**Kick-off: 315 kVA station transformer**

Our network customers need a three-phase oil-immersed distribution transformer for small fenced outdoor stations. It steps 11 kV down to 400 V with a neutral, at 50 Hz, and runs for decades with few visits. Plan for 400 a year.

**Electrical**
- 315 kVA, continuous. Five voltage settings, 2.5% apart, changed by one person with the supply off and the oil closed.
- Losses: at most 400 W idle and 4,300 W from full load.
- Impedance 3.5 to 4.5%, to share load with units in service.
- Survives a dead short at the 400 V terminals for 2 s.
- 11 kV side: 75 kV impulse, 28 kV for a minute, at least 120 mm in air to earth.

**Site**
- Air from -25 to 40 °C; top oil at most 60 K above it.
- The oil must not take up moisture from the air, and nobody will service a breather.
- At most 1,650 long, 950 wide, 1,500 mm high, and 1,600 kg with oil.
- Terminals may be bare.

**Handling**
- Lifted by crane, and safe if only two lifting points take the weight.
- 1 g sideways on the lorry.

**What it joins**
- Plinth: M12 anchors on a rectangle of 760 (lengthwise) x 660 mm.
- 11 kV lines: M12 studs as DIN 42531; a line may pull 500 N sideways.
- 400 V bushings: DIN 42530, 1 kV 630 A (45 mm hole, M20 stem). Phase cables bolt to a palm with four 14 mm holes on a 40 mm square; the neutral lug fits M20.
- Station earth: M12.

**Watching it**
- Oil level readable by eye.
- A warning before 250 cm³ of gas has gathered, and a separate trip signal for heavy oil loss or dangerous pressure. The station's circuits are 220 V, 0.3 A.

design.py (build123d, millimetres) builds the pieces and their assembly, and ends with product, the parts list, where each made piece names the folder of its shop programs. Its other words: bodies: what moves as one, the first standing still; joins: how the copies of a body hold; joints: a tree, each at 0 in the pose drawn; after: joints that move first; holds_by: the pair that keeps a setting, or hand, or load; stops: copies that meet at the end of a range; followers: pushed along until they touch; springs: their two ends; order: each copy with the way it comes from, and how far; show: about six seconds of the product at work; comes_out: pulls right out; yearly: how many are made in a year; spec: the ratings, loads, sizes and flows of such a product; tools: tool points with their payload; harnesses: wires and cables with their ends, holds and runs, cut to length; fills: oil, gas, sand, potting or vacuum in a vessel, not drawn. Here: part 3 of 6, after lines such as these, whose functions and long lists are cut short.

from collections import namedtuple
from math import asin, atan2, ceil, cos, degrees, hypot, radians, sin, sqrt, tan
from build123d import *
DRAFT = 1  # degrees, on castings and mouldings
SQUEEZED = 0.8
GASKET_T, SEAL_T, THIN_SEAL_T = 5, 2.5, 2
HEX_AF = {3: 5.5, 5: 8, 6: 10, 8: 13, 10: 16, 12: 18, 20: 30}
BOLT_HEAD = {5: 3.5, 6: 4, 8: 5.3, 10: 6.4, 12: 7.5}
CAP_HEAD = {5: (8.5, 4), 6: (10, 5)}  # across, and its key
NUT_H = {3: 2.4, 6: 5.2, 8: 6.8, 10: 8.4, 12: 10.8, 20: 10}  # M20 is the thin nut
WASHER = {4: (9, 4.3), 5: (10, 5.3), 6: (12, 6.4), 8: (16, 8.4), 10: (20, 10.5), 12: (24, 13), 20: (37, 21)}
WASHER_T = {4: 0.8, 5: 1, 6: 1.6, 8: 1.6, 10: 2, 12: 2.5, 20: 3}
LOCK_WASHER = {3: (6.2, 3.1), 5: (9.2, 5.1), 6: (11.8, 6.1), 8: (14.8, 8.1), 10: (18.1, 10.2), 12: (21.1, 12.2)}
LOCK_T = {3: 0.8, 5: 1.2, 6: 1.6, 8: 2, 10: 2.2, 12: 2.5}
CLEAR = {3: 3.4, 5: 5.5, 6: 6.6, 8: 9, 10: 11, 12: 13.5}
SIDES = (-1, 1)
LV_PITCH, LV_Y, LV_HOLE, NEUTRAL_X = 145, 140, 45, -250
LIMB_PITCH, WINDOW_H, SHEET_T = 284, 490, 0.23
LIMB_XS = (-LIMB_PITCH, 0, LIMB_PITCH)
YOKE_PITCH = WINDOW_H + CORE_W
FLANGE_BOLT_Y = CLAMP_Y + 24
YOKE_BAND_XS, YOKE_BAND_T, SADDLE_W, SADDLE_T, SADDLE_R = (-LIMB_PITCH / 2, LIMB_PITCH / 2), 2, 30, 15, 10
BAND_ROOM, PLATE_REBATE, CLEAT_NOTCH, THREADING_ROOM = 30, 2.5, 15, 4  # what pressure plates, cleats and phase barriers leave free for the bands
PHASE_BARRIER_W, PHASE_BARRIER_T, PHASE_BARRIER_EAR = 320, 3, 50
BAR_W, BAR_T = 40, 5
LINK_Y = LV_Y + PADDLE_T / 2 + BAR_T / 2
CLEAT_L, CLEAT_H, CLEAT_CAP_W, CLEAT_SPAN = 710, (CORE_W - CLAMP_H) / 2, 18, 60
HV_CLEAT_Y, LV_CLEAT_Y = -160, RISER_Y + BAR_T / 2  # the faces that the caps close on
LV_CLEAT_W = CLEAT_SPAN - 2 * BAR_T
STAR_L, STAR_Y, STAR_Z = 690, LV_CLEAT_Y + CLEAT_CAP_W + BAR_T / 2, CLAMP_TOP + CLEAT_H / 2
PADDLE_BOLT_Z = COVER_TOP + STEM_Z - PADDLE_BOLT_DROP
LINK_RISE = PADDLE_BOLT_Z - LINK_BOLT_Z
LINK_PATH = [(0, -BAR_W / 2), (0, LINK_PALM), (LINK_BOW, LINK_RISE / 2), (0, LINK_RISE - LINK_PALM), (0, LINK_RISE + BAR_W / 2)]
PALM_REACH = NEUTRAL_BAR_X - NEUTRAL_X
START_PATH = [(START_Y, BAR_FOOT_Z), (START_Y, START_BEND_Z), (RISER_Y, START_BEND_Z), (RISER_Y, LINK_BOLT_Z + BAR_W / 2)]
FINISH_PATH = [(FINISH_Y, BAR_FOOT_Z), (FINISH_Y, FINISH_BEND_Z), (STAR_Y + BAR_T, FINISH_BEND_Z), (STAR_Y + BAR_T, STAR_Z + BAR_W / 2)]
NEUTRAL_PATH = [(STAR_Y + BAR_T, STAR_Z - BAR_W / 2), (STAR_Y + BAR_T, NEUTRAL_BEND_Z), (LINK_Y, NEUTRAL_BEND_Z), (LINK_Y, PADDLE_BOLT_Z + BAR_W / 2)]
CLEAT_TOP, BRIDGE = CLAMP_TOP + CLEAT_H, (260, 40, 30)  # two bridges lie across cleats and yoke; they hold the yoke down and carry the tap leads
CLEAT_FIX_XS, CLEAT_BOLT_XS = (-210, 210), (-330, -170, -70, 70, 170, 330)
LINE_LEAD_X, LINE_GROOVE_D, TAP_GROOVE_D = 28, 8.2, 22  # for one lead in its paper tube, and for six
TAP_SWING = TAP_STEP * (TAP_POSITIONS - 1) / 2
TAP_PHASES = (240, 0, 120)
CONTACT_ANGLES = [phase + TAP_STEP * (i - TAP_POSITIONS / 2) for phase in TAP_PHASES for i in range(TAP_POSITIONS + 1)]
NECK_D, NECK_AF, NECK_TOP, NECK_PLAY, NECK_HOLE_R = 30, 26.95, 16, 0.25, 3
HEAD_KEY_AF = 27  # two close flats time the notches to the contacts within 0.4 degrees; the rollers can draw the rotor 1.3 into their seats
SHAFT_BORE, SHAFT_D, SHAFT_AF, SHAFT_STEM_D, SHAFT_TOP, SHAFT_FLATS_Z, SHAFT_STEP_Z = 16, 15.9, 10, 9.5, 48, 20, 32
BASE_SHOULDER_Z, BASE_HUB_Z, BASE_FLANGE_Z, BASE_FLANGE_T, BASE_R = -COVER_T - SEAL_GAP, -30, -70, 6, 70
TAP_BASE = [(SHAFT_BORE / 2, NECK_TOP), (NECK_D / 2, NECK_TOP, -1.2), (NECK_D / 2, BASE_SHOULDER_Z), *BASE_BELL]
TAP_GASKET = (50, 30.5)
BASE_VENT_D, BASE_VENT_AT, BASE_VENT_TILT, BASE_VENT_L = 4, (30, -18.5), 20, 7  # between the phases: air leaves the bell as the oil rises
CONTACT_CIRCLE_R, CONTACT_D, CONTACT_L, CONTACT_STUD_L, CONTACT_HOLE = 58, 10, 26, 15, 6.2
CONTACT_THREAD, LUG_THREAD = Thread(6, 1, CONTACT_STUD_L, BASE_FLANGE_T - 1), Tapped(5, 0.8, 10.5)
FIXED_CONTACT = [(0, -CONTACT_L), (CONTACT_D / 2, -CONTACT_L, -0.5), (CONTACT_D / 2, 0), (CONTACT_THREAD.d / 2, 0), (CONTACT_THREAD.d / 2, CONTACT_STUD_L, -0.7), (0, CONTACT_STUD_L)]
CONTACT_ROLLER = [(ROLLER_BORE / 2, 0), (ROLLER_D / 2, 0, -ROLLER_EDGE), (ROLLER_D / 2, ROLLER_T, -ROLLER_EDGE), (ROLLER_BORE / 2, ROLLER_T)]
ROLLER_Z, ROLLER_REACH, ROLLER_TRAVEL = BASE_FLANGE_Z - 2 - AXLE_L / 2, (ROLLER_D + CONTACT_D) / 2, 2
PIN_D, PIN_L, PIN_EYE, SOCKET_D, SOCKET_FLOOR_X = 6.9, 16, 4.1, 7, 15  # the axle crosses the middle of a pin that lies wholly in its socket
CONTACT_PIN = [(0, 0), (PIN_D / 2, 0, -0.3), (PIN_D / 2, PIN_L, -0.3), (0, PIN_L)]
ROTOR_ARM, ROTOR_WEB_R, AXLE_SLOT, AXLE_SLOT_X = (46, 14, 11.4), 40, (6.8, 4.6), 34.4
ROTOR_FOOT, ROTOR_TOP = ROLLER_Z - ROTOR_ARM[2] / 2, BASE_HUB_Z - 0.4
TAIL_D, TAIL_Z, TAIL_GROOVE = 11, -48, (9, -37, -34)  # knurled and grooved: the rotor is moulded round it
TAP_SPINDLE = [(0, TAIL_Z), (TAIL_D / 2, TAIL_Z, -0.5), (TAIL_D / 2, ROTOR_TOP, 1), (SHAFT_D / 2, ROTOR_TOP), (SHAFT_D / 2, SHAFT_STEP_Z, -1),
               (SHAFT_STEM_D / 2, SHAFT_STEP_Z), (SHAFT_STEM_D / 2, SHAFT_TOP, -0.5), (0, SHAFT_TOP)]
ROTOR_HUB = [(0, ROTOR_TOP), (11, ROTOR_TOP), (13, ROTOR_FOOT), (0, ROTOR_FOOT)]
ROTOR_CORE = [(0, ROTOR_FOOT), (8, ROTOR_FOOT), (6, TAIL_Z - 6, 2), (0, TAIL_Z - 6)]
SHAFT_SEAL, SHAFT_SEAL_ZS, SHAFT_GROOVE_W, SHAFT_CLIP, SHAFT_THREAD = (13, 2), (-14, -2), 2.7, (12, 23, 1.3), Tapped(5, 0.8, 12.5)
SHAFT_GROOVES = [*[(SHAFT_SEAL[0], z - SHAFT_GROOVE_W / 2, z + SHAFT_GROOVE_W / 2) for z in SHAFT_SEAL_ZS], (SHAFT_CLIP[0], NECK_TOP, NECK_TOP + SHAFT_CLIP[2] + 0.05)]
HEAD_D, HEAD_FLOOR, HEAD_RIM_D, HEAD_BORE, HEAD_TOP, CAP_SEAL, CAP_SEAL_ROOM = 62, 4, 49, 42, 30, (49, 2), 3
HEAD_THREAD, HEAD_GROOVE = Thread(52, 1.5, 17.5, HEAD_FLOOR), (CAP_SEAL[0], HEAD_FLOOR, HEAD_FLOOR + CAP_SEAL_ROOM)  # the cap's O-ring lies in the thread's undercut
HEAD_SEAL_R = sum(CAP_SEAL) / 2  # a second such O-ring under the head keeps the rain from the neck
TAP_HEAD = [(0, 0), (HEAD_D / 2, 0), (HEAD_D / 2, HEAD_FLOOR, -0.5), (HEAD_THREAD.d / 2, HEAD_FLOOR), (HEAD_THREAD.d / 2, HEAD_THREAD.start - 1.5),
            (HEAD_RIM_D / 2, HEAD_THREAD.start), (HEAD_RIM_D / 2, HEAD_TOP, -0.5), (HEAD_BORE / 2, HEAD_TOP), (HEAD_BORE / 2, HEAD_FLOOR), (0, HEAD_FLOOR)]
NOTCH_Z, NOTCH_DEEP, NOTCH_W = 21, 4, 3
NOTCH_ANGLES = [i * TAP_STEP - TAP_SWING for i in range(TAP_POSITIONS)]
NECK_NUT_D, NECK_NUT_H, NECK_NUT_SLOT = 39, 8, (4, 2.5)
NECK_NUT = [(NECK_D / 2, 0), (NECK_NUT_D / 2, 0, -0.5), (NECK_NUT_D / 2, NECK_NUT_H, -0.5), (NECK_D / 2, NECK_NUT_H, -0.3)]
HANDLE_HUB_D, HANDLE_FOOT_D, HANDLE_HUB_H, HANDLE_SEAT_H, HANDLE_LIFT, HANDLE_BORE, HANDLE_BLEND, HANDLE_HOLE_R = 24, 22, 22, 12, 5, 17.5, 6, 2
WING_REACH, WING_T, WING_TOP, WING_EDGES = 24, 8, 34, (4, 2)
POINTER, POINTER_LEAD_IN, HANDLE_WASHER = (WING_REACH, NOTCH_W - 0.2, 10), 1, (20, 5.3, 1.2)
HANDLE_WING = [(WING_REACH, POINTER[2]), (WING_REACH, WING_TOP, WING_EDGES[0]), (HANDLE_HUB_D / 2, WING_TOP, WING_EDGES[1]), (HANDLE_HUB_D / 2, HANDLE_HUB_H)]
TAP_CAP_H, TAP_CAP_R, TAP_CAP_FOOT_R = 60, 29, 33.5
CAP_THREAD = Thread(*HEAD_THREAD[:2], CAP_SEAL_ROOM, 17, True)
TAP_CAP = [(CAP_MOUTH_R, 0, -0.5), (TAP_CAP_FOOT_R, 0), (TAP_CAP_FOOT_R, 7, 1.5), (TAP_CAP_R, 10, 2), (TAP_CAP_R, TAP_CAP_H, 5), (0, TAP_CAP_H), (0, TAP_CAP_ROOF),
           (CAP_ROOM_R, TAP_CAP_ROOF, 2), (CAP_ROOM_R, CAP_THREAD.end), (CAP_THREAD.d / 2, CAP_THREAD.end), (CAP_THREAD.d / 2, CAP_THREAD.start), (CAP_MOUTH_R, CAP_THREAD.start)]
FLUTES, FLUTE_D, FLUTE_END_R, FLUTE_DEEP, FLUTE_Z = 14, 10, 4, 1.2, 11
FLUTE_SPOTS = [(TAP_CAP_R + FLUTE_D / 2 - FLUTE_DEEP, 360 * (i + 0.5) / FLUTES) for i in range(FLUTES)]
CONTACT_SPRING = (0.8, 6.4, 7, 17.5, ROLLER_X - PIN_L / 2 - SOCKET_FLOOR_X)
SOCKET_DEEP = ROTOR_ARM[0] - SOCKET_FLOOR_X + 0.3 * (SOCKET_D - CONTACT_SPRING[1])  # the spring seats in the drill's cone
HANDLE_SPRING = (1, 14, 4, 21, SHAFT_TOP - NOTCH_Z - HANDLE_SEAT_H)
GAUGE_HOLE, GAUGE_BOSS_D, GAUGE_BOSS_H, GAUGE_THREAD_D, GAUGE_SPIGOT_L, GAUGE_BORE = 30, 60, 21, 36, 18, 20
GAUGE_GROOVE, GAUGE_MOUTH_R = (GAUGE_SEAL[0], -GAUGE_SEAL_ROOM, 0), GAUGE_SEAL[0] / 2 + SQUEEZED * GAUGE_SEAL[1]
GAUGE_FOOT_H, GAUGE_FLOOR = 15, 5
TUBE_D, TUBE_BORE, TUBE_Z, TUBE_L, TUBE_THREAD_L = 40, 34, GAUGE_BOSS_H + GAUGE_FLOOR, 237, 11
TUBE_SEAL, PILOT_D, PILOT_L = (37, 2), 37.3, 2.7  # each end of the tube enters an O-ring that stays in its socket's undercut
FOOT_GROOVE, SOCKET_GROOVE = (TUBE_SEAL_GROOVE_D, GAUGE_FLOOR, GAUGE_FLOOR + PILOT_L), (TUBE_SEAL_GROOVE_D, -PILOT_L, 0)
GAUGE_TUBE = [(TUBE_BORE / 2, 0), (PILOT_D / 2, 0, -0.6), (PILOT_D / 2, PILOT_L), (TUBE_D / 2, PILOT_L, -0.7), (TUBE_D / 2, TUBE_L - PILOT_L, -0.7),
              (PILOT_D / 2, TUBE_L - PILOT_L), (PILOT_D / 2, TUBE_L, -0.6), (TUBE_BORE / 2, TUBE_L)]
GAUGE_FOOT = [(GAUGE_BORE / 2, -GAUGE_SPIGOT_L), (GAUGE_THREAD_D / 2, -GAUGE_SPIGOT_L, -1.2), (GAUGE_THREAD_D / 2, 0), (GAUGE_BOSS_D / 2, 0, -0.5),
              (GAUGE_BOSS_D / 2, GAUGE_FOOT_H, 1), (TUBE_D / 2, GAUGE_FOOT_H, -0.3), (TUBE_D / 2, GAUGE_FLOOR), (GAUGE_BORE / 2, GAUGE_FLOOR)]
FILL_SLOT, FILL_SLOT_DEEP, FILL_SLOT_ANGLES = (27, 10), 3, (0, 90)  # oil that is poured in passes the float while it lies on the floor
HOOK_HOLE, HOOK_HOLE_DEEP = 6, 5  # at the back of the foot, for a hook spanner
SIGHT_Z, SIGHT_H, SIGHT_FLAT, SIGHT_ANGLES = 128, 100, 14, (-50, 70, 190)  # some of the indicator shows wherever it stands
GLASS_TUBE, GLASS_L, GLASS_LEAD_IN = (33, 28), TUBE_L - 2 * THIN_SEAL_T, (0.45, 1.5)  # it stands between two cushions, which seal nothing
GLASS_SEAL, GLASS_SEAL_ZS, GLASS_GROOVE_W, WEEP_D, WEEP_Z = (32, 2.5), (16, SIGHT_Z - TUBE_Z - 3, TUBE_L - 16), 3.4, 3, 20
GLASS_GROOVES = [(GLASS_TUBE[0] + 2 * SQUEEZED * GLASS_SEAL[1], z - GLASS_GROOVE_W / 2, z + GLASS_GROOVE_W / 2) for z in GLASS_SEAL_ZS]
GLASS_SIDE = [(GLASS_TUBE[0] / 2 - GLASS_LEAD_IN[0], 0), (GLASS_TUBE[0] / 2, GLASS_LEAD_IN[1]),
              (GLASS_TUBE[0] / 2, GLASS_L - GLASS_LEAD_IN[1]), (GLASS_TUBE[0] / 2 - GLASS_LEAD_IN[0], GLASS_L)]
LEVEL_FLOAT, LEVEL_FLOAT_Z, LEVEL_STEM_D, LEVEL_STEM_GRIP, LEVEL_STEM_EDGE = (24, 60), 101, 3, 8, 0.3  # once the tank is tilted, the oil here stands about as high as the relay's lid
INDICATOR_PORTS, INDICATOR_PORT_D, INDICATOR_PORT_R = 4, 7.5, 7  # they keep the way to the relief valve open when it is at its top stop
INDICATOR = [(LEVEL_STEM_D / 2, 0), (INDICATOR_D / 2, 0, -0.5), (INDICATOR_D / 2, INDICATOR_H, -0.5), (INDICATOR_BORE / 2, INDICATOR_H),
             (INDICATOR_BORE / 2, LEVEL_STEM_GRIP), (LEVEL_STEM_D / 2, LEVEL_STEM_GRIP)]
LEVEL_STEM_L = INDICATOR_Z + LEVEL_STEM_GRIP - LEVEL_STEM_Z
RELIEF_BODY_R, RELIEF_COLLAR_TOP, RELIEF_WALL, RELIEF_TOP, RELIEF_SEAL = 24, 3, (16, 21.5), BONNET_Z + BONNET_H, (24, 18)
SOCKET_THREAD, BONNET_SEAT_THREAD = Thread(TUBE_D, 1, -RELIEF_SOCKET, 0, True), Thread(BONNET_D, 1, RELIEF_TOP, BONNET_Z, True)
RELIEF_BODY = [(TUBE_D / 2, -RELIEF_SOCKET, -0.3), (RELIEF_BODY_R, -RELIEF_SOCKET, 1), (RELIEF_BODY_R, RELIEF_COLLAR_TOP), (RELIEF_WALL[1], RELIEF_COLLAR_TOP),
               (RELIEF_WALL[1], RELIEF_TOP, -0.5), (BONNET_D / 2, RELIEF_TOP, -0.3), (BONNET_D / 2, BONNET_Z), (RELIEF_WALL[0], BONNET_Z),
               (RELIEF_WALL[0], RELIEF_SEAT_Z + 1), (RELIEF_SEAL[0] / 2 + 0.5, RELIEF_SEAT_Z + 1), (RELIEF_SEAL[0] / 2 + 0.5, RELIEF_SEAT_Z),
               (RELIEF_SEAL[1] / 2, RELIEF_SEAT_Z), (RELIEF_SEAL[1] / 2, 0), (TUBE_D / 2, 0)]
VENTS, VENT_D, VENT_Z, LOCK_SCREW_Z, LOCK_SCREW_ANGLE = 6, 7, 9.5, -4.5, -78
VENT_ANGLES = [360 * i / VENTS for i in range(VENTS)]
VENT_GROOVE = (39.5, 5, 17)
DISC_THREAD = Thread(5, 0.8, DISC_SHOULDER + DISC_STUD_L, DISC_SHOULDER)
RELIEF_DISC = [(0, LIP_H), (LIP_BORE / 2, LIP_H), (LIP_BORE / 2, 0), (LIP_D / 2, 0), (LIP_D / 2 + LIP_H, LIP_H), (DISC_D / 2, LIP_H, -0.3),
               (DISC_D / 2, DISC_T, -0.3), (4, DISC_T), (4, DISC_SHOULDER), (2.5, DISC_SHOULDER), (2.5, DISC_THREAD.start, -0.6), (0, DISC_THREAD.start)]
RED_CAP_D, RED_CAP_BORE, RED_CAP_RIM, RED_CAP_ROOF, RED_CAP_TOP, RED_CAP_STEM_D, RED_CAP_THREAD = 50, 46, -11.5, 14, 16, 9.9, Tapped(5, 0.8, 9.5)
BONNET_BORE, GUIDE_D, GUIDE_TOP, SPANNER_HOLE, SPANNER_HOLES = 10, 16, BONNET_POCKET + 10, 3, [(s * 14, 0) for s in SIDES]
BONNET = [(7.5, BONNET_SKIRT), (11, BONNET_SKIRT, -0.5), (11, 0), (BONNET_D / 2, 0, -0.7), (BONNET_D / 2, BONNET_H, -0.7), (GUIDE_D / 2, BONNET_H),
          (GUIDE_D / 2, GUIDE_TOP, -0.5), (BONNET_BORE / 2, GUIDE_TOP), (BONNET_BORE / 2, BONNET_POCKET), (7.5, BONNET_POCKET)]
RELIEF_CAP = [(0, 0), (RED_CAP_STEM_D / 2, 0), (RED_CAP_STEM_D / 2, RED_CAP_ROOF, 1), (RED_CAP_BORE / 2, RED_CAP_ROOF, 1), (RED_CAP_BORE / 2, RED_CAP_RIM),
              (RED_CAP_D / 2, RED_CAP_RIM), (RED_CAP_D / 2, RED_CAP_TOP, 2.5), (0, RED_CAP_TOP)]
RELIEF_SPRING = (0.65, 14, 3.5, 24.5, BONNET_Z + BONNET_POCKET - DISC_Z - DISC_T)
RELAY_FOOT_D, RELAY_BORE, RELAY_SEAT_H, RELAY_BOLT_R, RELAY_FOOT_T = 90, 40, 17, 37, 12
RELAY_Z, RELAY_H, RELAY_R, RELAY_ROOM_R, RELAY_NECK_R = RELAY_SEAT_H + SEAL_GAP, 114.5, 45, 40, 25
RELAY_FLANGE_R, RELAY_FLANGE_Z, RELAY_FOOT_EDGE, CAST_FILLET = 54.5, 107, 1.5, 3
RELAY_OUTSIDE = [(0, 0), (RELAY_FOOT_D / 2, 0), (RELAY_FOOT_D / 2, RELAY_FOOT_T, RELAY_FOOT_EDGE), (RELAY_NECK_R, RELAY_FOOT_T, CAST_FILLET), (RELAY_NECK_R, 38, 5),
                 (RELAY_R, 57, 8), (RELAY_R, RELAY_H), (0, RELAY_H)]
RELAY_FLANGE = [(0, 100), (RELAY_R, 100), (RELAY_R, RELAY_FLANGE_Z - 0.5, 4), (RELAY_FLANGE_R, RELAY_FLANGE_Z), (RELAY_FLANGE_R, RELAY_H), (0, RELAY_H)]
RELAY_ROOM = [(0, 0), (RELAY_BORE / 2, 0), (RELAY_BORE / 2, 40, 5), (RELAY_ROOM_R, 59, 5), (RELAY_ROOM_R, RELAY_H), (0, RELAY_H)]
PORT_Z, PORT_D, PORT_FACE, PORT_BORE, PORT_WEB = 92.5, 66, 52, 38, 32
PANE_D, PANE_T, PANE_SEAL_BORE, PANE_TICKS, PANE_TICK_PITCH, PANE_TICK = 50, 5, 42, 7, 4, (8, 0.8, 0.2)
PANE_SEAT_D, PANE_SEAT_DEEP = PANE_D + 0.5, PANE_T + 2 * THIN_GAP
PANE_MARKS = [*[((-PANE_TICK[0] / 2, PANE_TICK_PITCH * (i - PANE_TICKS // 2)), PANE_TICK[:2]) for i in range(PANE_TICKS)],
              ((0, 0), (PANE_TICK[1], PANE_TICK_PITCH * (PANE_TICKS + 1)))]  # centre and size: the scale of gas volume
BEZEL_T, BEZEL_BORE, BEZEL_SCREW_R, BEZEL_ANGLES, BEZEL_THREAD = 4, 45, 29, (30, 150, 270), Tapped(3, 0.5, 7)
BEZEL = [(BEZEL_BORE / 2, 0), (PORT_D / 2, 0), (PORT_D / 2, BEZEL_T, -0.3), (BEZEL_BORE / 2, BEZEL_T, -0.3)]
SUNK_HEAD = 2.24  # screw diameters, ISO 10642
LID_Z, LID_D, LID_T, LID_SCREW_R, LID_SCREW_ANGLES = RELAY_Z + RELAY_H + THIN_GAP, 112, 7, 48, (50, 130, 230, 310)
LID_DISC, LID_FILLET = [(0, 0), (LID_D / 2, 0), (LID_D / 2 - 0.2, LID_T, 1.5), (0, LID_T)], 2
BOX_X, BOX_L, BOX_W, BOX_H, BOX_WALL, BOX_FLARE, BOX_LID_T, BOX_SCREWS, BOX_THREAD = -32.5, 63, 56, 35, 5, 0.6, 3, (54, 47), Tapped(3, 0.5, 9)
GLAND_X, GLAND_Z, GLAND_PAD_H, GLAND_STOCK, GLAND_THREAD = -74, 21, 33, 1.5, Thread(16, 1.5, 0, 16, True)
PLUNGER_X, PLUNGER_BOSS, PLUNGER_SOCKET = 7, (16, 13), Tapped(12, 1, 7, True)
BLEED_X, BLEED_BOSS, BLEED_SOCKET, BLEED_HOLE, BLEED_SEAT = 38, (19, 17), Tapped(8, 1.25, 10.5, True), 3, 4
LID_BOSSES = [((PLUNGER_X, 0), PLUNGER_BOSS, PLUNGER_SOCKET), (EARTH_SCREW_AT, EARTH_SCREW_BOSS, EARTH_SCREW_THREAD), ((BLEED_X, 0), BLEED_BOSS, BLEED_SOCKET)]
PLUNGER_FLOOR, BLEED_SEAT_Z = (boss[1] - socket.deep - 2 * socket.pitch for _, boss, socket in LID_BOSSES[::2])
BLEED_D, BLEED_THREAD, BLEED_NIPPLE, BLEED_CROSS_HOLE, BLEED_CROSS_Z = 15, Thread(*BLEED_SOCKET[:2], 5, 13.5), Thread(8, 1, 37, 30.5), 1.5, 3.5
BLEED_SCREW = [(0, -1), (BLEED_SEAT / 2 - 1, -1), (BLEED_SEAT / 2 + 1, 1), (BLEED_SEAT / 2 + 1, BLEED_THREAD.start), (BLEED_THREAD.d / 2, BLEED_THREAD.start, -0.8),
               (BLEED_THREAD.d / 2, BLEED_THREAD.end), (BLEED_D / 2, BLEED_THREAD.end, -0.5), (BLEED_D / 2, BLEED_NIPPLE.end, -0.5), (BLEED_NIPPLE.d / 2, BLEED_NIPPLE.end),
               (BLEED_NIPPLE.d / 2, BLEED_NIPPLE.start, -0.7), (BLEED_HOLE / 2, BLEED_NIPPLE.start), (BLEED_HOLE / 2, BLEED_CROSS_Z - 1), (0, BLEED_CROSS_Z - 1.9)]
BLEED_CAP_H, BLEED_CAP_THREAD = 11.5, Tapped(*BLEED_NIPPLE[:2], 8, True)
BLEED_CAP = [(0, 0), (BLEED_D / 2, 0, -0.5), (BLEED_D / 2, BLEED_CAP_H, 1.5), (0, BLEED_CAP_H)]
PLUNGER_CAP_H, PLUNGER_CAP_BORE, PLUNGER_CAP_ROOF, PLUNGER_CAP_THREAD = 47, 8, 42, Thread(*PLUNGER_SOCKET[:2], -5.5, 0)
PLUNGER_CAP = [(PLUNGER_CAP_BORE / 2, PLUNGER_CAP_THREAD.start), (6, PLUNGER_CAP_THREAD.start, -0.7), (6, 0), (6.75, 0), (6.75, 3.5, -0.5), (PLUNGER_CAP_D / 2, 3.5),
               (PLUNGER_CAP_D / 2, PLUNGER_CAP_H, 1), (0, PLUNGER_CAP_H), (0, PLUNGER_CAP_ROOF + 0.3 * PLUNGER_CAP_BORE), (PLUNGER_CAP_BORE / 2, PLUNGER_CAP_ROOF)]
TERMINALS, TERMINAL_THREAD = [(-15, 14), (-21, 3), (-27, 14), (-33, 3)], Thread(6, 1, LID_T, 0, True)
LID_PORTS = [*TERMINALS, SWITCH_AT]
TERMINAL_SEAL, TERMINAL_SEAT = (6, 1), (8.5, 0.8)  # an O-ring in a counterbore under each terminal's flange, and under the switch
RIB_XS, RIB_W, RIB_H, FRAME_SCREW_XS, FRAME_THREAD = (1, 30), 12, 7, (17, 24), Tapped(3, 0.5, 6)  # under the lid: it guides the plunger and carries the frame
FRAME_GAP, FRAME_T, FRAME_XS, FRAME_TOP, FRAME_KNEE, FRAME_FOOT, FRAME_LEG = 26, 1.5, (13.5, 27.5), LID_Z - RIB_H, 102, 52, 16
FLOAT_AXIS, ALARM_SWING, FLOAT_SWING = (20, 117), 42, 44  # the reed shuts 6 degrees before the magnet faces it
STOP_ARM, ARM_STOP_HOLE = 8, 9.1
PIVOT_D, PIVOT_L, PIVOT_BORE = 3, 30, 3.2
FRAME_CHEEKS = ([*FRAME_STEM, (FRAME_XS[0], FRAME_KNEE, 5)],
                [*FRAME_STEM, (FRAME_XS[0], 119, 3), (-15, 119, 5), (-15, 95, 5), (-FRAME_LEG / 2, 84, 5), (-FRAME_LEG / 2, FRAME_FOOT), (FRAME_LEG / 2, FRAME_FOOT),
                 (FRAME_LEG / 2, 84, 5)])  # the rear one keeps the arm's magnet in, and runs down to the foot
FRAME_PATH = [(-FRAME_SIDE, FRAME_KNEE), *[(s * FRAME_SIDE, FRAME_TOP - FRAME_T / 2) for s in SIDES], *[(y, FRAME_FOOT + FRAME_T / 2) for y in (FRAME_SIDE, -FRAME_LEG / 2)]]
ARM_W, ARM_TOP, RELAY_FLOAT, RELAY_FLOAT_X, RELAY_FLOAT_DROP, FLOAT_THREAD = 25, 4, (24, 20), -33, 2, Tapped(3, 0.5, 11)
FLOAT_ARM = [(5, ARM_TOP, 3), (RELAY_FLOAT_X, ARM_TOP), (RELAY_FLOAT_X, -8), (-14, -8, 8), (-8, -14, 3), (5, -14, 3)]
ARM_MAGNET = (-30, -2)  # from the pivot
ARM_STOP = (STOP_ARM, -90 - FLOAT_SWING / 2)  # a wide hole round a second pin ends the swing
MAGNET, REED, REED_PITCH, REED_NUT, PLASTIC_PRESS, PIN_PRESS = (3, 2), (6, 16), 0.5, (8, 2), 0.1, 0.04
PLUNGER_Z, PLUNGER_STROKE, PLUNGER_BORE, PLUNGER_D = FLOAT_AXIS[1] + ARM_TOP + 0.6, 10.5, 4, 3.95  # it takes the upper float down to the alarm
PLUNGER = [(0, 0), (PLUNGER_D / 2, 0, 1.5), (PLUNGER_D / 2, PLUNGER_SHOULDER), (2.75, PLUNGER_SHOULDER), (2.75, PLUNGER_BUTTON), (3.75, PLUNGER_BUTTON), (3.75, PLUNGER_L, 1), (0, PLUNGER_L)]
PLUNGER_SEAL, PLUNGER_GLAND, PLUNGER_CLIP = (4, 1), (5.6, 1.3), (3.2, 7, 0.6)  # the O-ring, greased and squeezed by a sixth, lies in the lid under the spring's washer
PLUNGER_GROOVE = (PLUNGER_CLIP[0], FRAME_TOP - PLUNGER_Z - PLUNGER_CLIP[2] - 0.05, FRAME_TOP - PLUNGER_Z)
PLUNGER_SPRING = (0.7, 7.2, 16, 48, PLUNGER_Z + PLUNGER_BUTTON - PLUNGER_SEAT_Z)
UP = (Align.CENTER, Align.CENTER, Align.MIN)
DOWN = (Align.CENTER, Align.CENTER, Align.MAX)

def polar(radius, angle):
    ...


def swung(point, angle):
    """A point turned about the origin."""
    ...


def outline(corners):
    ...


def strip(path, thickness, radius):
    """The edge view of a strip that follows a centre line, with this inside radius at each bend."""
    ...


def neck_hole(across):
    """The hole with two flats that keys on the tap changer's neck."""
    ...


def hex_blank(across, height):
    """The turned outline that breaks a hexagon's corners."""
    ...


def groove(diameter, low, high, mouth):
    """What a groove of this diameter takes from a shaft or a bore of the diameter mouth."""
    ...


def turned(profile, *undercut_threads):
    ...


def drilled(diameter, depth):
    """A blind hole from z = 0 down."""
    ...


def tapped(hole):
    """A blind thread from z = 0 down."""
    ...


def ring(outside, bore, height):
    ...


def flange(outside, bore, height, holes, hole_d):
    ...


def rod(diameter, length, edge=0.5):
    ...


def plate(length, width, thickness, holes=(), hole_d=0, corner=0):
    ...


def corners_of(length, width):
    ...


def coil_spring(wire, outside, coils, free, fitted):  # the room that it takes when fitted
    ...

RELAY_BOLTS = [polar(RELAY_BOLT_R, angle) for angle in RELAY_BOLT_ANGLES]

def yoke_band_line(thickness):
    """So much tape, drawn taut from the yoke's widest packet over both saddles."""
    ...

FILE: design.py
def make_phase_barrier():
    band = yoke_band_line(YOKE_BAND_T)
    with BuildPart() as barrier:
        with BuildSketch():
            Rectangle(PHASE_BARRIER_W, WINDOW_H + 2 * PHASE_BARRIER_EAR)
            with Locations((0, -YOKE_PITCH / 2), (0, YOKE_PITCH / 2 - THREADING_ROOM)):  # its ears reach round the yokes' bands, which key it
                add(band, mode=Mode.SUBTRACT)
        extrude(amount=PHASE_BARRIER_T)
    return barrier.part


# ======== Bars and cleats
def bent_bar(path, holed):
    """A copper bar along (y, z) points, from the first; the bolt hole is half a width from its top."""
    path = [(y - path[0][0], z - path[0][1]) for y, z in path]
    with BuildPart() as bar:
        extrude(Plane.YZ * strip(path, BAR_T, BAR_T), BAR_W / 2, both=True)
        if holed:
            with Locations(Pos(0, path[-1][0], path[-1][1] - BAR_W / 2) * Rot(X=90)):
                Hole(CLEAR[12] / 2)
    return bar.part


def make_start_bar():
    return bent_bar(START_PATH, True)


def make_finish_bar():
    return bent_bar(FINISH_PATH, False)


def make_neutral_bar():
    y, z = NEUTRAL_PATH[0]
    with BuildPart() as bar:
        add(bent_bar(NEUTRAL_PATH, False))
        with Locations(Pos(-PALM_REACH, LINK_Y - y + BAR_T / 2, PADDLE_BOLT_Z - z) * Rot(X=90)):  # the palm reaches across to the neutral stem
            add(plate(2 * PALM_REACH - BAR_W, BAR_W, BAR_T, [(0, 0)], CLEAR[12]))
    return bar.part


def make_star_bar():
    return plate(STAR_L, BAR_W, BAR_T, [(x, 0) for x in CLEAT_BOLT_XS], CLEAR[8])


def flexible_link(run):
    """Its bow gives as the cover settles or is lifted; its lower bolt lies run along x from the upper one."""
    with BuildPart() as link:
        extrude(Plane.YZ * strip(LINK_PATH, BAR_T, BAR_T), BAR_W / 2, both=True)
        with Locations((run / 2, 0)):
            Box(run + BAR_W, BAR_T, BAR_W)
        with Locations(Pos(run, 0, 0) * Rot(X=90), Pos(0, 0, LINK_RISE) * Rot(X=90)):
            Hole(CLEAR[12] / 2)
    return link.part


def make_centre_link():
    return flexible_link(0)


def make_side_link():
    return flexible_link(LIMB_PITCH - LV_PITCH)


LEAD_GROOVES = [(x + offset, LINE_GROOVE_D if offset else TAP_GROOVE_D) for x in LIMB_XS for offset in (-LINE_LEAD_X, 0, LINE_LEAD_X)]


def cleat(width, grooves=(), fixing=None):
    """A wooden bar with its gripping face on y = 0."""
    with BuildPart() as bar:
        Box(CLEAT_L, width, CLEAT_H, align=(Align.CENTER, Align.MIN, Align.MIN))
        with Locations(*[Pos(x, 0, CLEAT_H / 2) * Rot(X=90) for x in CLEAT_BOLT_XS]):
            Hole(CLEAR[8] / 2)
        for x, diameter in grooves:
            with Locations((x, 0)):
                Hole(diameter / 2)
        if fixing:
            with Locations(*[(x, fixing) for x in CLEAT_FIX_XS]):
                Hole(CLEAR[8] / 2)
            with Locations(*[(x, width / 2) for x in YOKE_BAND_XS]):  # it bridges the yoke's bands
                Box(BAND_ROOM, width, CLEAT_NOTCH, align=UP, mode=Mode.SUBTRACT)
    return bar.part


def make_hv_cleat():
    return cleat(CLEAT_SPAN, LEAD_GROOVES, -HV_CLEAT_Y - FLANGE_BOLT_Y)


def make_hv_cleat_cap():
    return cleat(CLEAT_CAP_W, LEAD_GROOVES)


def make_lv_cleat():
    return cleat(LV_CLEAT_W, fixing=LV_CLEAT_Y - BAR_T - FLANGE_BOLT_Y)


def make_lv_cleat_cap():
    return cleat(CLEAT_CAP_W)


def make_yoke_bridge():
    return plate(*BRIDGE, [(s * FLANGE_BOLT_Y, 0) for s in SIDES], CLEAR[8])


# ======== Tap changer
CONTACT_SPOTS = [polar(CONTACT_CIRCLE_R, angle) for angle in CONTACT_ANGLES]
BASE_VENTS = [Rot(Z=phase + 60) * Pos(BASE_VENT_AT[0], 0, BASE_VENT_AT[1]) * Rot(Y=90 - BASE_VENT_TILT) for phase in TAP_PHASES]


def make_tap_base():
    with BuildPart() as base:
        revolve(Plane.XZ * outline(TAP_BASE), Axis.Z)
        with Locations(*[(0, s * (NECK_AF + NECK_D) / 2, BASE_SHOULDER_Z) for s in SIDES]):
            Box(NECK_D, NECK_D, NECK_TOP - BASE_SHOULDER_Z, align=UP, mode=Mode.SUBTRACT)
        with Locations(*CONTACT_SPOTS):
            Hole(CONTACT_HOLE / 2)
        with Locations(*BASE_VENTS):
            Cylinder(BASE_VENT_D / 2, 2 * BASE_VENT_L, mode=Mode.SUBTRACT)
    return base.part


def make_tap_gasket():
    return ring(*TAP_GASKET, SEAL_T)


def make_fixed_contact():
    with BuildPart() as contact:
        revolve(Plane.XZ * outline(FIXED_CONTACT), Axis.Z)
        with Locations(Pos(0, 0, -CONTACT_L) * Rot(X=180)):
            add(tapped(LUG_THREAD), mode=Mode.SUBTRACT)
    return contact.part


def make_tap_spindle():
    with BuildPart() as spindle:
        revolve(Plane.XZ * outline(TAP_SPINDLE), Axis.Z)
        for recess in (*SHAFT_GROOVES, TAIL_GROOVE):
            add(groove(*recess, SHAFT_BORE), mode=Mode.SUBTRACT)
        with Locations(*[(0, s * (SHAFT_AF + SHAFT_D) / 2, SHAFT_FLATS_Z) for s in SIDES]):
            Box(SHAFT_D, SHAFT_D, SHAFT_STEP_Z - SHAFT_FLATS_Z, align=UP, mode=Mode.SUBTRACT)
        with Locations((0, 0, SHAFT_TOP)):
            add(tapped(SHAFT_THREAD), mode=Mode.SUBTRACT)
    return spindle.part


def rotor_moulding():
    with BuildPart() as rotor:
        with BuildSketch(Plane.XY.offset(ROTOR_FOOT)) as arms:
            with PolarLocations(ROTOR_ARM[0] / 2, len(TAP_PHASES)):
                RectangleRounded(*ROTOR_ARM[:2], 2)
            fillet(arms.vertices().sort_by_distance((0, 0, 0))[:len(TAP_PHASES)], ROTOR_WEB_R)
        extrude(amount=ROTOR_ARM[2], taper=DRAFT)
        with BuildSketch(Plane.XY.offset(ROTOR_FOOT)):
            with PolarLocations(AXLE_SLOT_X, len(TAP_PHASES)):
                SlotOverall(*AXLE_SLOT)
        extrude(amount=ROTOR_ARM[2], taper=-DRAFT, mode=Mode.SUBTRACT)
        revolve(Plane.XZ * outline(ROTOR_HUB), Axis.Z)
        revolve(Plane.XZ * outline(ROTOR_CORE), Axis.Z, mode=Mode.SUBTRACT)
        add(make_tap_spindle(), mode=Mode.SUBTRACT)
    return rotor.part


def make_tap_rotor():
    with BuildPart() as rotor:
        add(rotor_moulding())
        with Locations(*[Rot(Z=angle) * Pos(ROTOR_ARM[0], 0, ROLLER_Z) * Rot(Y=90) for angle in TAP_PHASES]):
            add(drilled(SOCKET_D, SOCKET_DEEP), mode=Mode.SUBTRACT)
    return rotor.part


def make_contact_roller():
    return turned(CONTACT_ROLLER)


def make_contact_pin():
    with BuildPart() as pin:
        revolve(Plane.XZ * outline(CONTACT_PIN), Axis.Z)
        with Locations(Pos(0, 0, PIN_L / 2) * Rot(Y=90)):
            Hole(PIN_EYE / 2)
    return pin.part


def make_contact_spring():
    return coil_spring(*CONTACT_SPRING)


def make_positioning_head():
    """Five notches in a lowered stretch of the rim, whose ends stop the pointer."""
    with BuildPart() as head:
        revolve(Plane.XZ * outline(TAP_HEAD), Axis.Z)
        add(groove(*HEAD_GROOVE, HEAD_D), mode=Mode.SUBTRACT)
        add(ring(2 * HEAD_SEAL_R + CAP_SEAL_ROOM, 2 * HEAD_SEAL_R - CAP_SEAL_ROOM, SQUEEZED * CAP_SEAL[1]), mode=Mode.SUBTRACT)
        extrude(neck_hole(HEAD_KEY_AF), HEAD_FLOOR, mode=Mode.SUBTRACT)
        with Locations(*[Rot(Z=angle) * Pos(0, 0, NOTCH_Z) for angle in NOTCH_ANGLES]):
            Box(HEAD_D, NOTCH_W, HEAD_TOP, align=(Align.MIN, Align.CENTER, Align.MIN), mode=Mode.SUBTRACT)
        sweep_of_pointer = outline([(0, 0), polar(HEAD_D, -TAP_SWING), polar(HEAD_D, TAP_SWING)])
        extrude(Pos(0, 0, NOTCH_Z + NOTCH_DEEP) * sweep_of_pointer, HEAD_TOP, mode=Mode.SUBTRACT)
    return head.part


def make_neck_nut():
    with BuildPart() as nut:
        revolve(Plane.XZ * outline(NECK_NUT), Axis.Z)
        with Locations((0, 0, NECK_NUT_H)):
            Box(NECK_NUT_D, *NECK_NUT_SLOT, align=DOWN, mode=Mode.SUBTRACT)
    return nut.part


def hub_with_bar(diameter, start, end, width):
    """The handle's hub, blended into a bar along x."""
    with BuildSketch() as face:
        Circle(diameter / 2)
        with Locations((start, 0)):
            Rectangle(end - start, width, align=(Align.MIN, Align.CENTER))
        fillet([corner for corner in face.vertices() if 0 < abs(corner.Y) < width and abs(corner.X) < diameter / 2], HANDLE_BLEND)
    return face.sketch


def pointer_outline():
    return hub_with_bar(HANDLE_FOOT_D, 0, *POINTER[:2])


def wings_outline():
    return hub_with_bar(HANDLE_HUB_D, -WING_REACH, WING_REACH, WING_T)


def handle_hole():
    """Two flats drive the spindle; the ends are let out, so that the round corners clear its edges."""
    with BuildSketch() as face:
        Circle(SHAFT_D / 2 + 0.75)
        Rectangle(HANDLE_HUB_D, SHAFT_AF + 0.2, mode=Mode.INTERSECT)
        fillet([corner for corner in face.vertices() if abs(corner.Y) > 1], HANDLE_HOLE_R)
    return face.sketch


def make_tap_handle():
    with BuildPart() as handle:
        extrude(wings_outline(), WING_TOP)
        extrude(Plane.XZ * outline(HANDLE_WING + [(-x, *rest) for x, *rest in HANDLE_WING[::-1]]), HANDLE_HUB_D, both=True, mode=Mode.INTERSECT)
        extrude(pointer_outline(), POINTER[2])
        chamfer(handle.edges().group_by(Axis.Z)[0], POINTER_LEAD_IN)
        extrude(handle_hole(), HANDLE_SEAT_H, mode=Mode.SUBTRACT)
        with Locations((0, 0, HANDLE_SEAT_H)):
            Cylinder(HANDLE_BORE / 2, HANDLE_HUB_H, align=UP, mode=Mode.SUBTRACT)
    return handle.part


def make_handle_spring():
    return coil_spring(*HANDLE_SPRING)

def make_tap_cap():
    flute = turned([(0, 0), (FLUTE_D / 2, 0, FLUTE_END_R), (FLUTE_D / 2, TAP_CAP_H), (0, TAP_CAP_H)])
    with BuildPart() as cap:
        add(turned(TAP_CAP, CAP_THREAD))
        with Locations(*[(*polar(*spot), FLUTE_Z) for spot in FLUTE_SPOTS]):
            add(flute, mode=Mode.SUBTRACT)
    return cap.part


# ======== Oil gauge and relief valve
def make_gauge_foot():
    with BuildPart() as foot:
        revolve(Plane.XZ * outline(GAUGE_FOOT), Axis.Z)
        add(groove(*FOOT_GROOVE, PILOT_D), mode=Mode.SUBTRACT)
        add(groove(*GAUGE_GROOVE, GAUGE_BOSS_D), mode=Mode.SUBTRACT)
        with BuildSketch(Plane.XY.offset(GAUGE_FLOOR)):
            for angle in FILL_SLOT_ANGLES:
                SlotOverall(*FILL_SLOT, rotation=angle)
        extrude(amount=-FILL_SLOT_DEEP, mode=Mode.SUBTRACT)
        with Locations(Pos(0, GAUGE_BOSS_D / 2, GAUGE_FOOT_H / 2) * Rot(X=-90)):
            add(drilled(HOOK_HOLE, HOOK_HOLE_DEEP), mode=Mode.SUBTRACT)
    return foot.part


def make_gauge_tube():
    with BuildPart() as tube:
        revolve(Plane.XZ * outline(GAUGE_TUBE), Axis.Z)
        for recess in GLASS_GROOVES:
            add(groove(*recess, GLASS_TUBE[0]), mode=Mode.SUBTRACT)
        with Locations(*[Rot(Z=angle) * Pos(SIGHT_FLAT, 0, SIGHT_Z - TUBE_Z) for angle in SIGHT_ANGLES]):
            Box(TUBE_D, TUBE_D, SIGHT_H, align=(Align.MIN, Align.CENTER, Align.MIN), mode=Mode.SUBTRACT)
        with Locations(Pos(0, 0, WEEP_Z) * Rot(X=-90)):
            Cylinder(WEEP_D / 2, TUBE_D, align=UP, mode=Mode.SUBTRACT)
    return tube.part


def make_gauge_glass():
    return turned([(GLASS_TUBE[1] / 2, 0), *GLASS_SIDE, (GLASS_TUBE[1] / 2, GLASS_L)])


def make_glass_cushion():
    return ring(*GLASS_TUBE, THIN_SEAL_T)


def make_level_stem():
    return rod(LEVEL_STEM_D, LEVEL_STEM_L, LEVEL_STEM_EDGE)


def make_level_indicator():
    with BuildPart() as indicator:
        revolve(Plane.XZ * outline(INDICATOR), Axis.Z)
        with PolarLocations(INDICATOR_PORT_R, INDICATOR_PORTS):
            Hole(INDICATOR_PORT_D / 2)
    return indicator.part


def make_relief_body():
    with BuildPart() as body:
        add(turned(RELIEF_BODY, BONNET_SEAT_THREAD))
        add(groove(*SOCKET_GROOVE, PILOT_D), mode=Mode.SUBTRACT)
        add(groove(*VENT_GROOVE, RED_CAP_BORE), mode=Mode.SUBTRACT)
        with Locations(*[Rot(Z=angle) * Pos(0, 0, VENT_Z) * Rot(Y=90) for angle in VENT_ANGLES]):
            Cylinder(VENT_D / 2, TUBE_D, align=UP, mode=Mode.SUBTRACT)
        with Locations(Rot(Z=LOCK_SCREW_ANGLE) * Pos(0, 0, LOCK_SCREW_Z) * Rot(Y=90)):
            Cylinder(1.5, TUBE_D, align=UP, mode=Mode.SUBTRACT)
    return body.part


def make_relief_seal():
    return ring(*RELIEF_SEAL, THIN_SEAL_T)


def make_relief_disc():
    return turned(RELIEF_DISC, DISC_THREAD)


def make_relief_spring():
    return coil_spring(*RELIEF_SPRING)


def make_relief_bonnet():
    with BuildPart() as bonnet:
        revolve(Plane.XZ * outline(BONNET), Axis.Z)
        with Locations(*SPANNER_HOLES):
            Hole(SPANNER_HOLE / 2)
    return bonnet.part


def make_relief_cap():
    with BuildPart() as cap:
        revolve(Plane.XZ * outline(RELIEF_CAP), Axis.Z)
        with Locations(Rot(X=180)):
            add(tapped(RED_CAP_THREAD), mode=Mode.SUBTRACT)
    return cap.part


# ======== Gas relay
BEZEL_SCREWS = [polar(BEZEL_SCREW_R, angle) for angle in BEZEL_ANGLES]
LID_SCREWS = [polar(LID_SCREW_R, angle) for angle in LID_SCREW_ANGLES]
PIN_SPOTS = [FLOAT_AXIS, (FLOAT_AXIS[0], FLOAT_AXIS[1] - STOP_ARM)]
REED_X, REED_Z = (pivot + reach for pivot, reach in zip(FLOAT_AXIS, swung(ARM_MAGNET, ALARM_SWING)))
BODY_PORT = Plane.XZ.offset(PORT_FACE).shift_origin((0, -PORT_FACE, PORT_Z - RELAY_Z))


def make_relay_gasket():
    return flange(RELAY_FOOT_D - 2, RELAY_BORE, SEAL_T, RELAY_BOLTS, CLEAR[6])


def port_outline():
    """The window's boss; a web joins it to the flange."""
    with BuildSketch() as face:
        Circle(PORT_D / 2)
        Rectangle(PORT_WEB, RELAY_Z + RELAY_H - PORT_Z, align=(Align.CENTER, Align.MIN))
        fillet(face.vertices().group_by(Axis.Y)[-2], CAST_FILLET + 1)
    return face.sketch


def body_outside():
    with BuildPart() as body:
        revolve(Plane.XZ * outline(RELAY_OUTSIDE), Axis.Z)
        extrude(BODY_PORT * port_outline(), -PORT_FACE)
        fillet([edge for edge in body.edges(Select.NEW) if edge.center().Z < RELAY_H - 1], CAST_FILLET)
        revolve(Plane.XZ * outline(RELAY_FLANGE), Axis.Z)
    return body.part


def make_relay_body():
    with BuildPart() as body:
        add(body_outside())
        revolve(Plane.XZ * outline(RELAY_ROOM), Axis.Z, mode=Mode.SUBTRACT)
        with Locations((0, -PORT_FACE, RELAY_FLANGE_Z)):  # room for the bezel
            Box(PORT_D, BEZEL_T, PORT_D, align=(Align.CENTER, Align.MAX, Align.MAX), mode=Mode.SUBTRACT)
        with Locations(BODY_PORT):
            Cylinder(PORT_BORE / 2, PORT_FACE, align=DOWN, mode=Mode.SUBTRACT)
            Cylinder(PANE_SEAT_D / 2, PANE_SEAT_DEEP, align=DOWN, mode=Mode.SUBTRACT)
            with Locations(*BEZEL_SCREWS):
                add(tapped(BEZEL_THREAD), mode=Mode.SUBTRACT)
        with Locations(*RELAY_BOLTS):
            Cylinder(CLEAR[6] / 2, RELAY_FOOT_T, align=UP, mode=Mode.SUBTRACT)
        with Locations(*[(x, y, RELAY_H) for x, y in LID_SCREWS]):
            Cylinder(2.5, 2 * (RELAY_H - RELAY_FLANGE_Z), align=DOWN, mode=Mode.SUBTRACT)
    return body.part


def make_pane():
    with BuildPart() as pane:
        Cylinder(PANE_D / 2, PANE_T, align=UP)
        with BuildSketch(Plane.XY.offset(PANE_T)):
            for centre, size in PANE_MARKS:
                with Locations(centre):
                    Rectangle(*size)
        extrude(amount=-PANE_TICK[2], mode=Mode.SUBTRACT)
    return pane.part


def make_pane_seal():
    return ring(PANE_D, PANE_SEAL_BORE, THIN_SEAL_T)


def make_bezel():
    with BuildPart() as bezel:
        revolve(Plane.XZ * outline(BEZEL), Axis.Z)
        with Locations(*[(x, y, BEZEL_T) for x, y in BEZEL_SCREWS]):
            CounterSinkHole(CLEAR[3] / 2, SUNK_HEAD * 3 / 2, counter_sink_angle=90)
    return bezel.part


def make_lid_gasket():
    return flange(2 * RELAY_FLANGE_R, 2 * RELAY_ROOM_R + 2, THIN_SEAL_T, LID_SCREWS, CLEAR[5])


def box_room():
    with BuildSketch() as face:
        RectangleRounded(BOX_L - 2 * BOX_WALL, BOX_W - 2 * BOX_WALL, 10)
    return face.sketch


def lid_casting():
    left, right = GLAND_X - GLAND_STOCK - BOX_FLARE, BOX_X + BOX_L / 2 + BOX_FLARE
    with BuildPart() as lid:
        with BuildSketch():  # terminal box, and the pad for its gland
            with Locations((left, 0)):
                RectangleRounded(right - left, BOX_W + 2 * BOX_FLARE, 3 + BOX_FLARE, align=(Align.MIN, Align.CENTER))
        extrude(amount=BOX_H, taper=DRAFT)
        with Locations((BOX_X - BOX_L / 2, 0, GLAND_PAD_H)):
            Box(BOX_L, 2 * BOX_W, BOX_H, align=(Align.MAX, Align.CENTER, Align.MIN), mode=Mode.SUBTRACT)
        with BuildSketch():  # the plunger's boss leans on the box
            with Locations((right, 0)):
                SlotCenterToCenter(2 * (PLUNGER_X - right), PLUNGER_BOSS[0] + 0.5)
        extrude(amount=PLUNGER_BOSS[1], taper=DRAFT)
        for spot, (diameter, height), _ in LID_BOSSES[1:]:
            with BuildSketch():
                with Locations(spot):
                    Circle(diameter / 2 + 0.3)
            extrude(amount=height, taper=DRAFT)
        revolve(Plane.XZ * outline(LID_DISC), Axis.Z)
        with BuildSketch():
            with Locations((sum(RIB_XS) / 2, 0)):
                SlotOverall(RIB_XS[1] - RIB_XS[0], RIB_W)
        extrude(amount=-RIB_H, taper=DRAFT)
        extrude(Pos(BOX_X, 0, BOX_H) * box_room(), LID_T - BOX_H, taper=1.5 * DRAFT, mode=Mode.SUBTRACT)
        roots = [edge for face in lid.faces().filter_by(Plane.XY) if round(face.center().Z) in (0, LID_T) for edge in face.edges() if edge.is_interior]
        fillet(roots, LID_FILLET)
    return lid.part


def make_relay_lid():
    with BuildPart() as lid:
        add(lid_casting())
        split(bisect_by=Plane.YZ.offset(GLAND_X))
        for spot, (_, height), thread in LID_BOSSES:
            with Locations((*spot, height)):
                add(tapped(thread), mode=Mode.SUBTRACT)
        with Locations((PLUNGER_X, 0, PLUNGER_FLOOR)):
            Cylinder(PLUNGER_BORE / 2, PLUNGER_FLOOR + RIB_H, align=DOWN, mode=Mode.SUBTRACT)
            Cylinder(PLUNGER_GLAND[0] / 2, PLUNGER_GLAND[1], align=DOWN, mode=Mode.SUBTRACT)
        with Locations((BLEED_X, 0, BLEED_SEAT_Z)):
            Cylinder(BLEED_HOLE / 2, BLEED_SEAT_Z + RIB_H, align=DOWN, mode=Mode.SUBTRACT)
            Cone(BLEED_HOLE / 2, BLEED_SEAT / 2, (BLEED_SEAT - BLEED_HOLE) / 2, align=DOWN, mode=Mode.SUBTRACT)
        with Locations(Pos(GLAND_X, 0, GLAND_Z) * Rot(Y=90)):
            Cylinder(GLAND_THREAD.d / 2, BOX_X - GLAND_X, align=UP, mode=Mode.SUBTRACT)
        with Locations(*[(x, y, LID_T) for x, y in LID_PORTS]):
            CounterBoreHole(TERMINAL_THREAD.d / 2, TERMINAL_SEAT[0] / 2, TERMINAL_SEAT[1])
        with Locations(*[(BOX_X + x, y, BOX_H) for x, y in corners_of(*BOX_SCREWS)]):
            add(tapped(BOX_THREAD), mode=Mode.SUBTRACT)
        with Locations(*[Pos(x, 0, -RIB_H) * Rot(X=180) for x in FRAME_SCREW_XS]):
            add(tapped(FRAME_THREAD), mode=Mode.SUBTRACT)
        with Locations(*[(x, y, LID_T) for x, y in LID_SCREWS]):
            Hole(CLEAR[5] / 2)
    return lid.part


def make_box_gasket():
    with BuildPart() as gasket:
        add(plate(BOX_L, BOX_W, THIN_SEAL_T, corners_of(*BOX_SCREWS), CLEAR[3], corner=3))
        extrude(box_room(), THIN_SEAL_T, mode=Mode.SUBTRACT)
    return gasket.part


def make_box_lid():
    return plate(BOX_L, BOX_W, BOX_LID_T, corners_of(*BOX_SCREWS), CLEAR[3], corner=3)


def make_relay_frame():
    """Sheet folded to a U, with a foot on its rear cheek."""
    with BuildPart() as envelope:
        for cheek, way in zip(FRAME_CHEEKS, (1, -1)):
            extrude(Plane.XZ * outline(cheek), way * FRAME_GAP, dir=(0, -1, 0))
        with Locations((0, 0, FRAME_FOOT)):
            Box(FRAME_LEG, FRAME_LEG, FRAME_T, align=UP)
    with BuildPart() as frame:
        extrude(Plane.YZ * strip(FRAME_PATH, FRAME_T, FRAME_T), RELAY_R, both=True)
        add(envelope.part, mode=Mode.INTERSECT)
        with Locations(*[(x, 0, FRAME_TOP) for x in FRAME_SCREW_XS]):
            Hole(CLEAR[3] / 2)
        with Locations((0, 0, FRAME_FOOT)):
            Hole(CLEAR[8] / 2)
        with Locations(*[Pos(x, 0, z) * Rot(X=90) for x, z in PIN_SPOTS]):
            Hole((PIVOT_D - PIN_PRESS) / 2)
        with Locations(Pos(REED_X, 0, REED_Z) * Rot(X=90)):
            Hole(REED[0] / 2)
    return frame.part


def make_float_arm():
    with BuildPart() as arm:
        extrude(Plane.XZ * outline(FLOAT_ARM), ARM_W / 2, both=True)
        for (x, z), diameter in (((0, 0), PIVOT_BORE), (polar(*ARM_STOP), ARM_STOP_HOLE)):
            with Locations(Pos(x, 0, z) * Rot(X=90)):
                Hole(diameter / 2)
        with Locations(Pos(ARM_MAGNET[0], ARM_W / 2, ARM_MAGNET[1]) * Rot(X=90)):
            Cylinder((MAGNET[0] - PLASTIC_PRESS) / 2, MAGNET[1], align=UP, mode=Mode.SUBTRACT)
        with Locations(Pos(RELAY_FLOAT_X, 0, -RELAY_FLOAT_DROP) * Rot(Y=-90)):
            add(tapped(FLOAT_THREAD), mode=Mode.SUBTRACT)
    return arm.part


def make_test_plunger():
    with BuildPart() as plunger:
        revolve(Plane.XZ * outline(PLUNGER), Axis.Z)
        add(groove(*PLUNGER_GROOVE, PLUNGER_BORE), mode=Mode.SUBTRACT)
    return plunger.part


def make_plunger_spring():
    return coil_spring(*PLUNGER_SPRING)


def make_plunger_cap():
    return turned(PLUNGER_CAP, PLUNGER_CAP_THREAD)


def make_bleed_screw():
    with BuildPart() as screw:
        add(turned(BLEED_SCREW, BLEED_THREAD, BLEED_NIPPLE))
        with Locations(Pos(0, 0, BLEED_CROSS_Z) * Rot(X=90)):  # gas enters behind the cone and leaves along the axis
            Hole(BLEED_CROSS_HOLE / 2)
    return screw.part


def make_bleed_cap():
    with BuildPart() as cap:
        revolve(Plane.XZ * outline(BLEED_CAP), Axis.Z)
        with Locations(Rot(X=180)):
            add(tapped(BLEED_CAP_THREAD), mode=Mode.SUBTRACT)
    return cap.part


# ======== Bought parts
def hexagon(across, height):
    with BuildPart() as piece:
        with BuildSketch():
            RegularPolygon(across / 2, 6, major_radius=False)
        extrude(amount=height)
        revolve(Plane.XZ * outline(hex_blank(across, height)), Axis.Z, mode=Mode.INTERSECT)
    return piece.part


def make_bolt(thread, length):  # ISO 4017
    with BuildPart() as bolt:
        add(hexagon(HEX_AF[thread], BOLT_HEAD[thread]))
        Cylinder(thread / 2, length, align=DOWN)
        chamfer(bolt.edges().group_by(Axis.Z)[0], 0.6)
    return bolt.part


def make_nut(thread):  # ISO 4032, ISO 4035
    with BuildPart() as nut:
        add(hexagon(HEX_AF[thread], NUT_H[thread]))
        Hole(thread / 2)
    return nut.part


def make_washer(thread):  # ISO 7089
    return ring(*WASHER[thread], WASHER_T[thread])


def make_lock_washer(thread):  # DIN 127 B, pressed flat
    with BuildPart() as washer:
        add(ring(*LOCK_WASHER[thread], LOCK_T[thread]))
        Box(2 * thread, 0.4 * LOCK_T[thread], LOCK_T[thread], align=(Align.MIN, Align.CENTER, Align.MIN), mode=Mode.SUBTRACT)
    return washer.part


def make_pan_screw(length):  # ISO 7045 M3
    with BuildPart() as screw:
        revolve(Plane.XZ * outline([(0, -length), (1.5, -length), (1.5, 0), (2.8, 0), (2.8, 2.4, 1.3), (0, 2.4)]), Axis.Z)
        with Locations(Pos(0, 0, 2.4), Pos(0, 0, 2.4) * Rot(Z=90)):
            Box(2.8, 0.7, 1.4, align=DOWN, mode=Mode.SUBTRACT)
    return screw.part


def socket_screw(profile, key, top, deep):
    with BuildPart() as screw:
        revolve(Plane.XZ * outline(profile), Axis.Z)
        with BuildSketch(Plane.XY.offset(top)):
            RegularPolygon(key / 2, 6, major_radius=False)
        extrude(amount=-deep, mode=Mode.SUBTRACT)
    return screw.part


def make_countersunk_screw(thread, length):  # ISO 10642
    return socket_screw([(0, -length), (thread / 2, -length), (thread / 2, -0.62 * thread), (SUNK_HEAD * thread / 2, 0), (0, 0)], round(0.6 * thread), 0, 0.4 * thread)


def make_cap_screw(thread, length):  # ISO 4762
    head, key = CAP_HEAD[thread]
    return socket_screw([(0, -length), (thread / 2, -length), (thread / 2, 0), (head / 2, 0), (head / 2, thread, 0.1 * thread), (0, thread)], key, thread, 0.55 * thread)


def make_lock_screw():  # M3 x 4, with a nylon tip that spares the tube's thread
    return socket_screw([(0, -4), (1.1, -4), (1.5, -3.6), (1.5, 0), (0, 0)], 1.5, 0, 1.5)
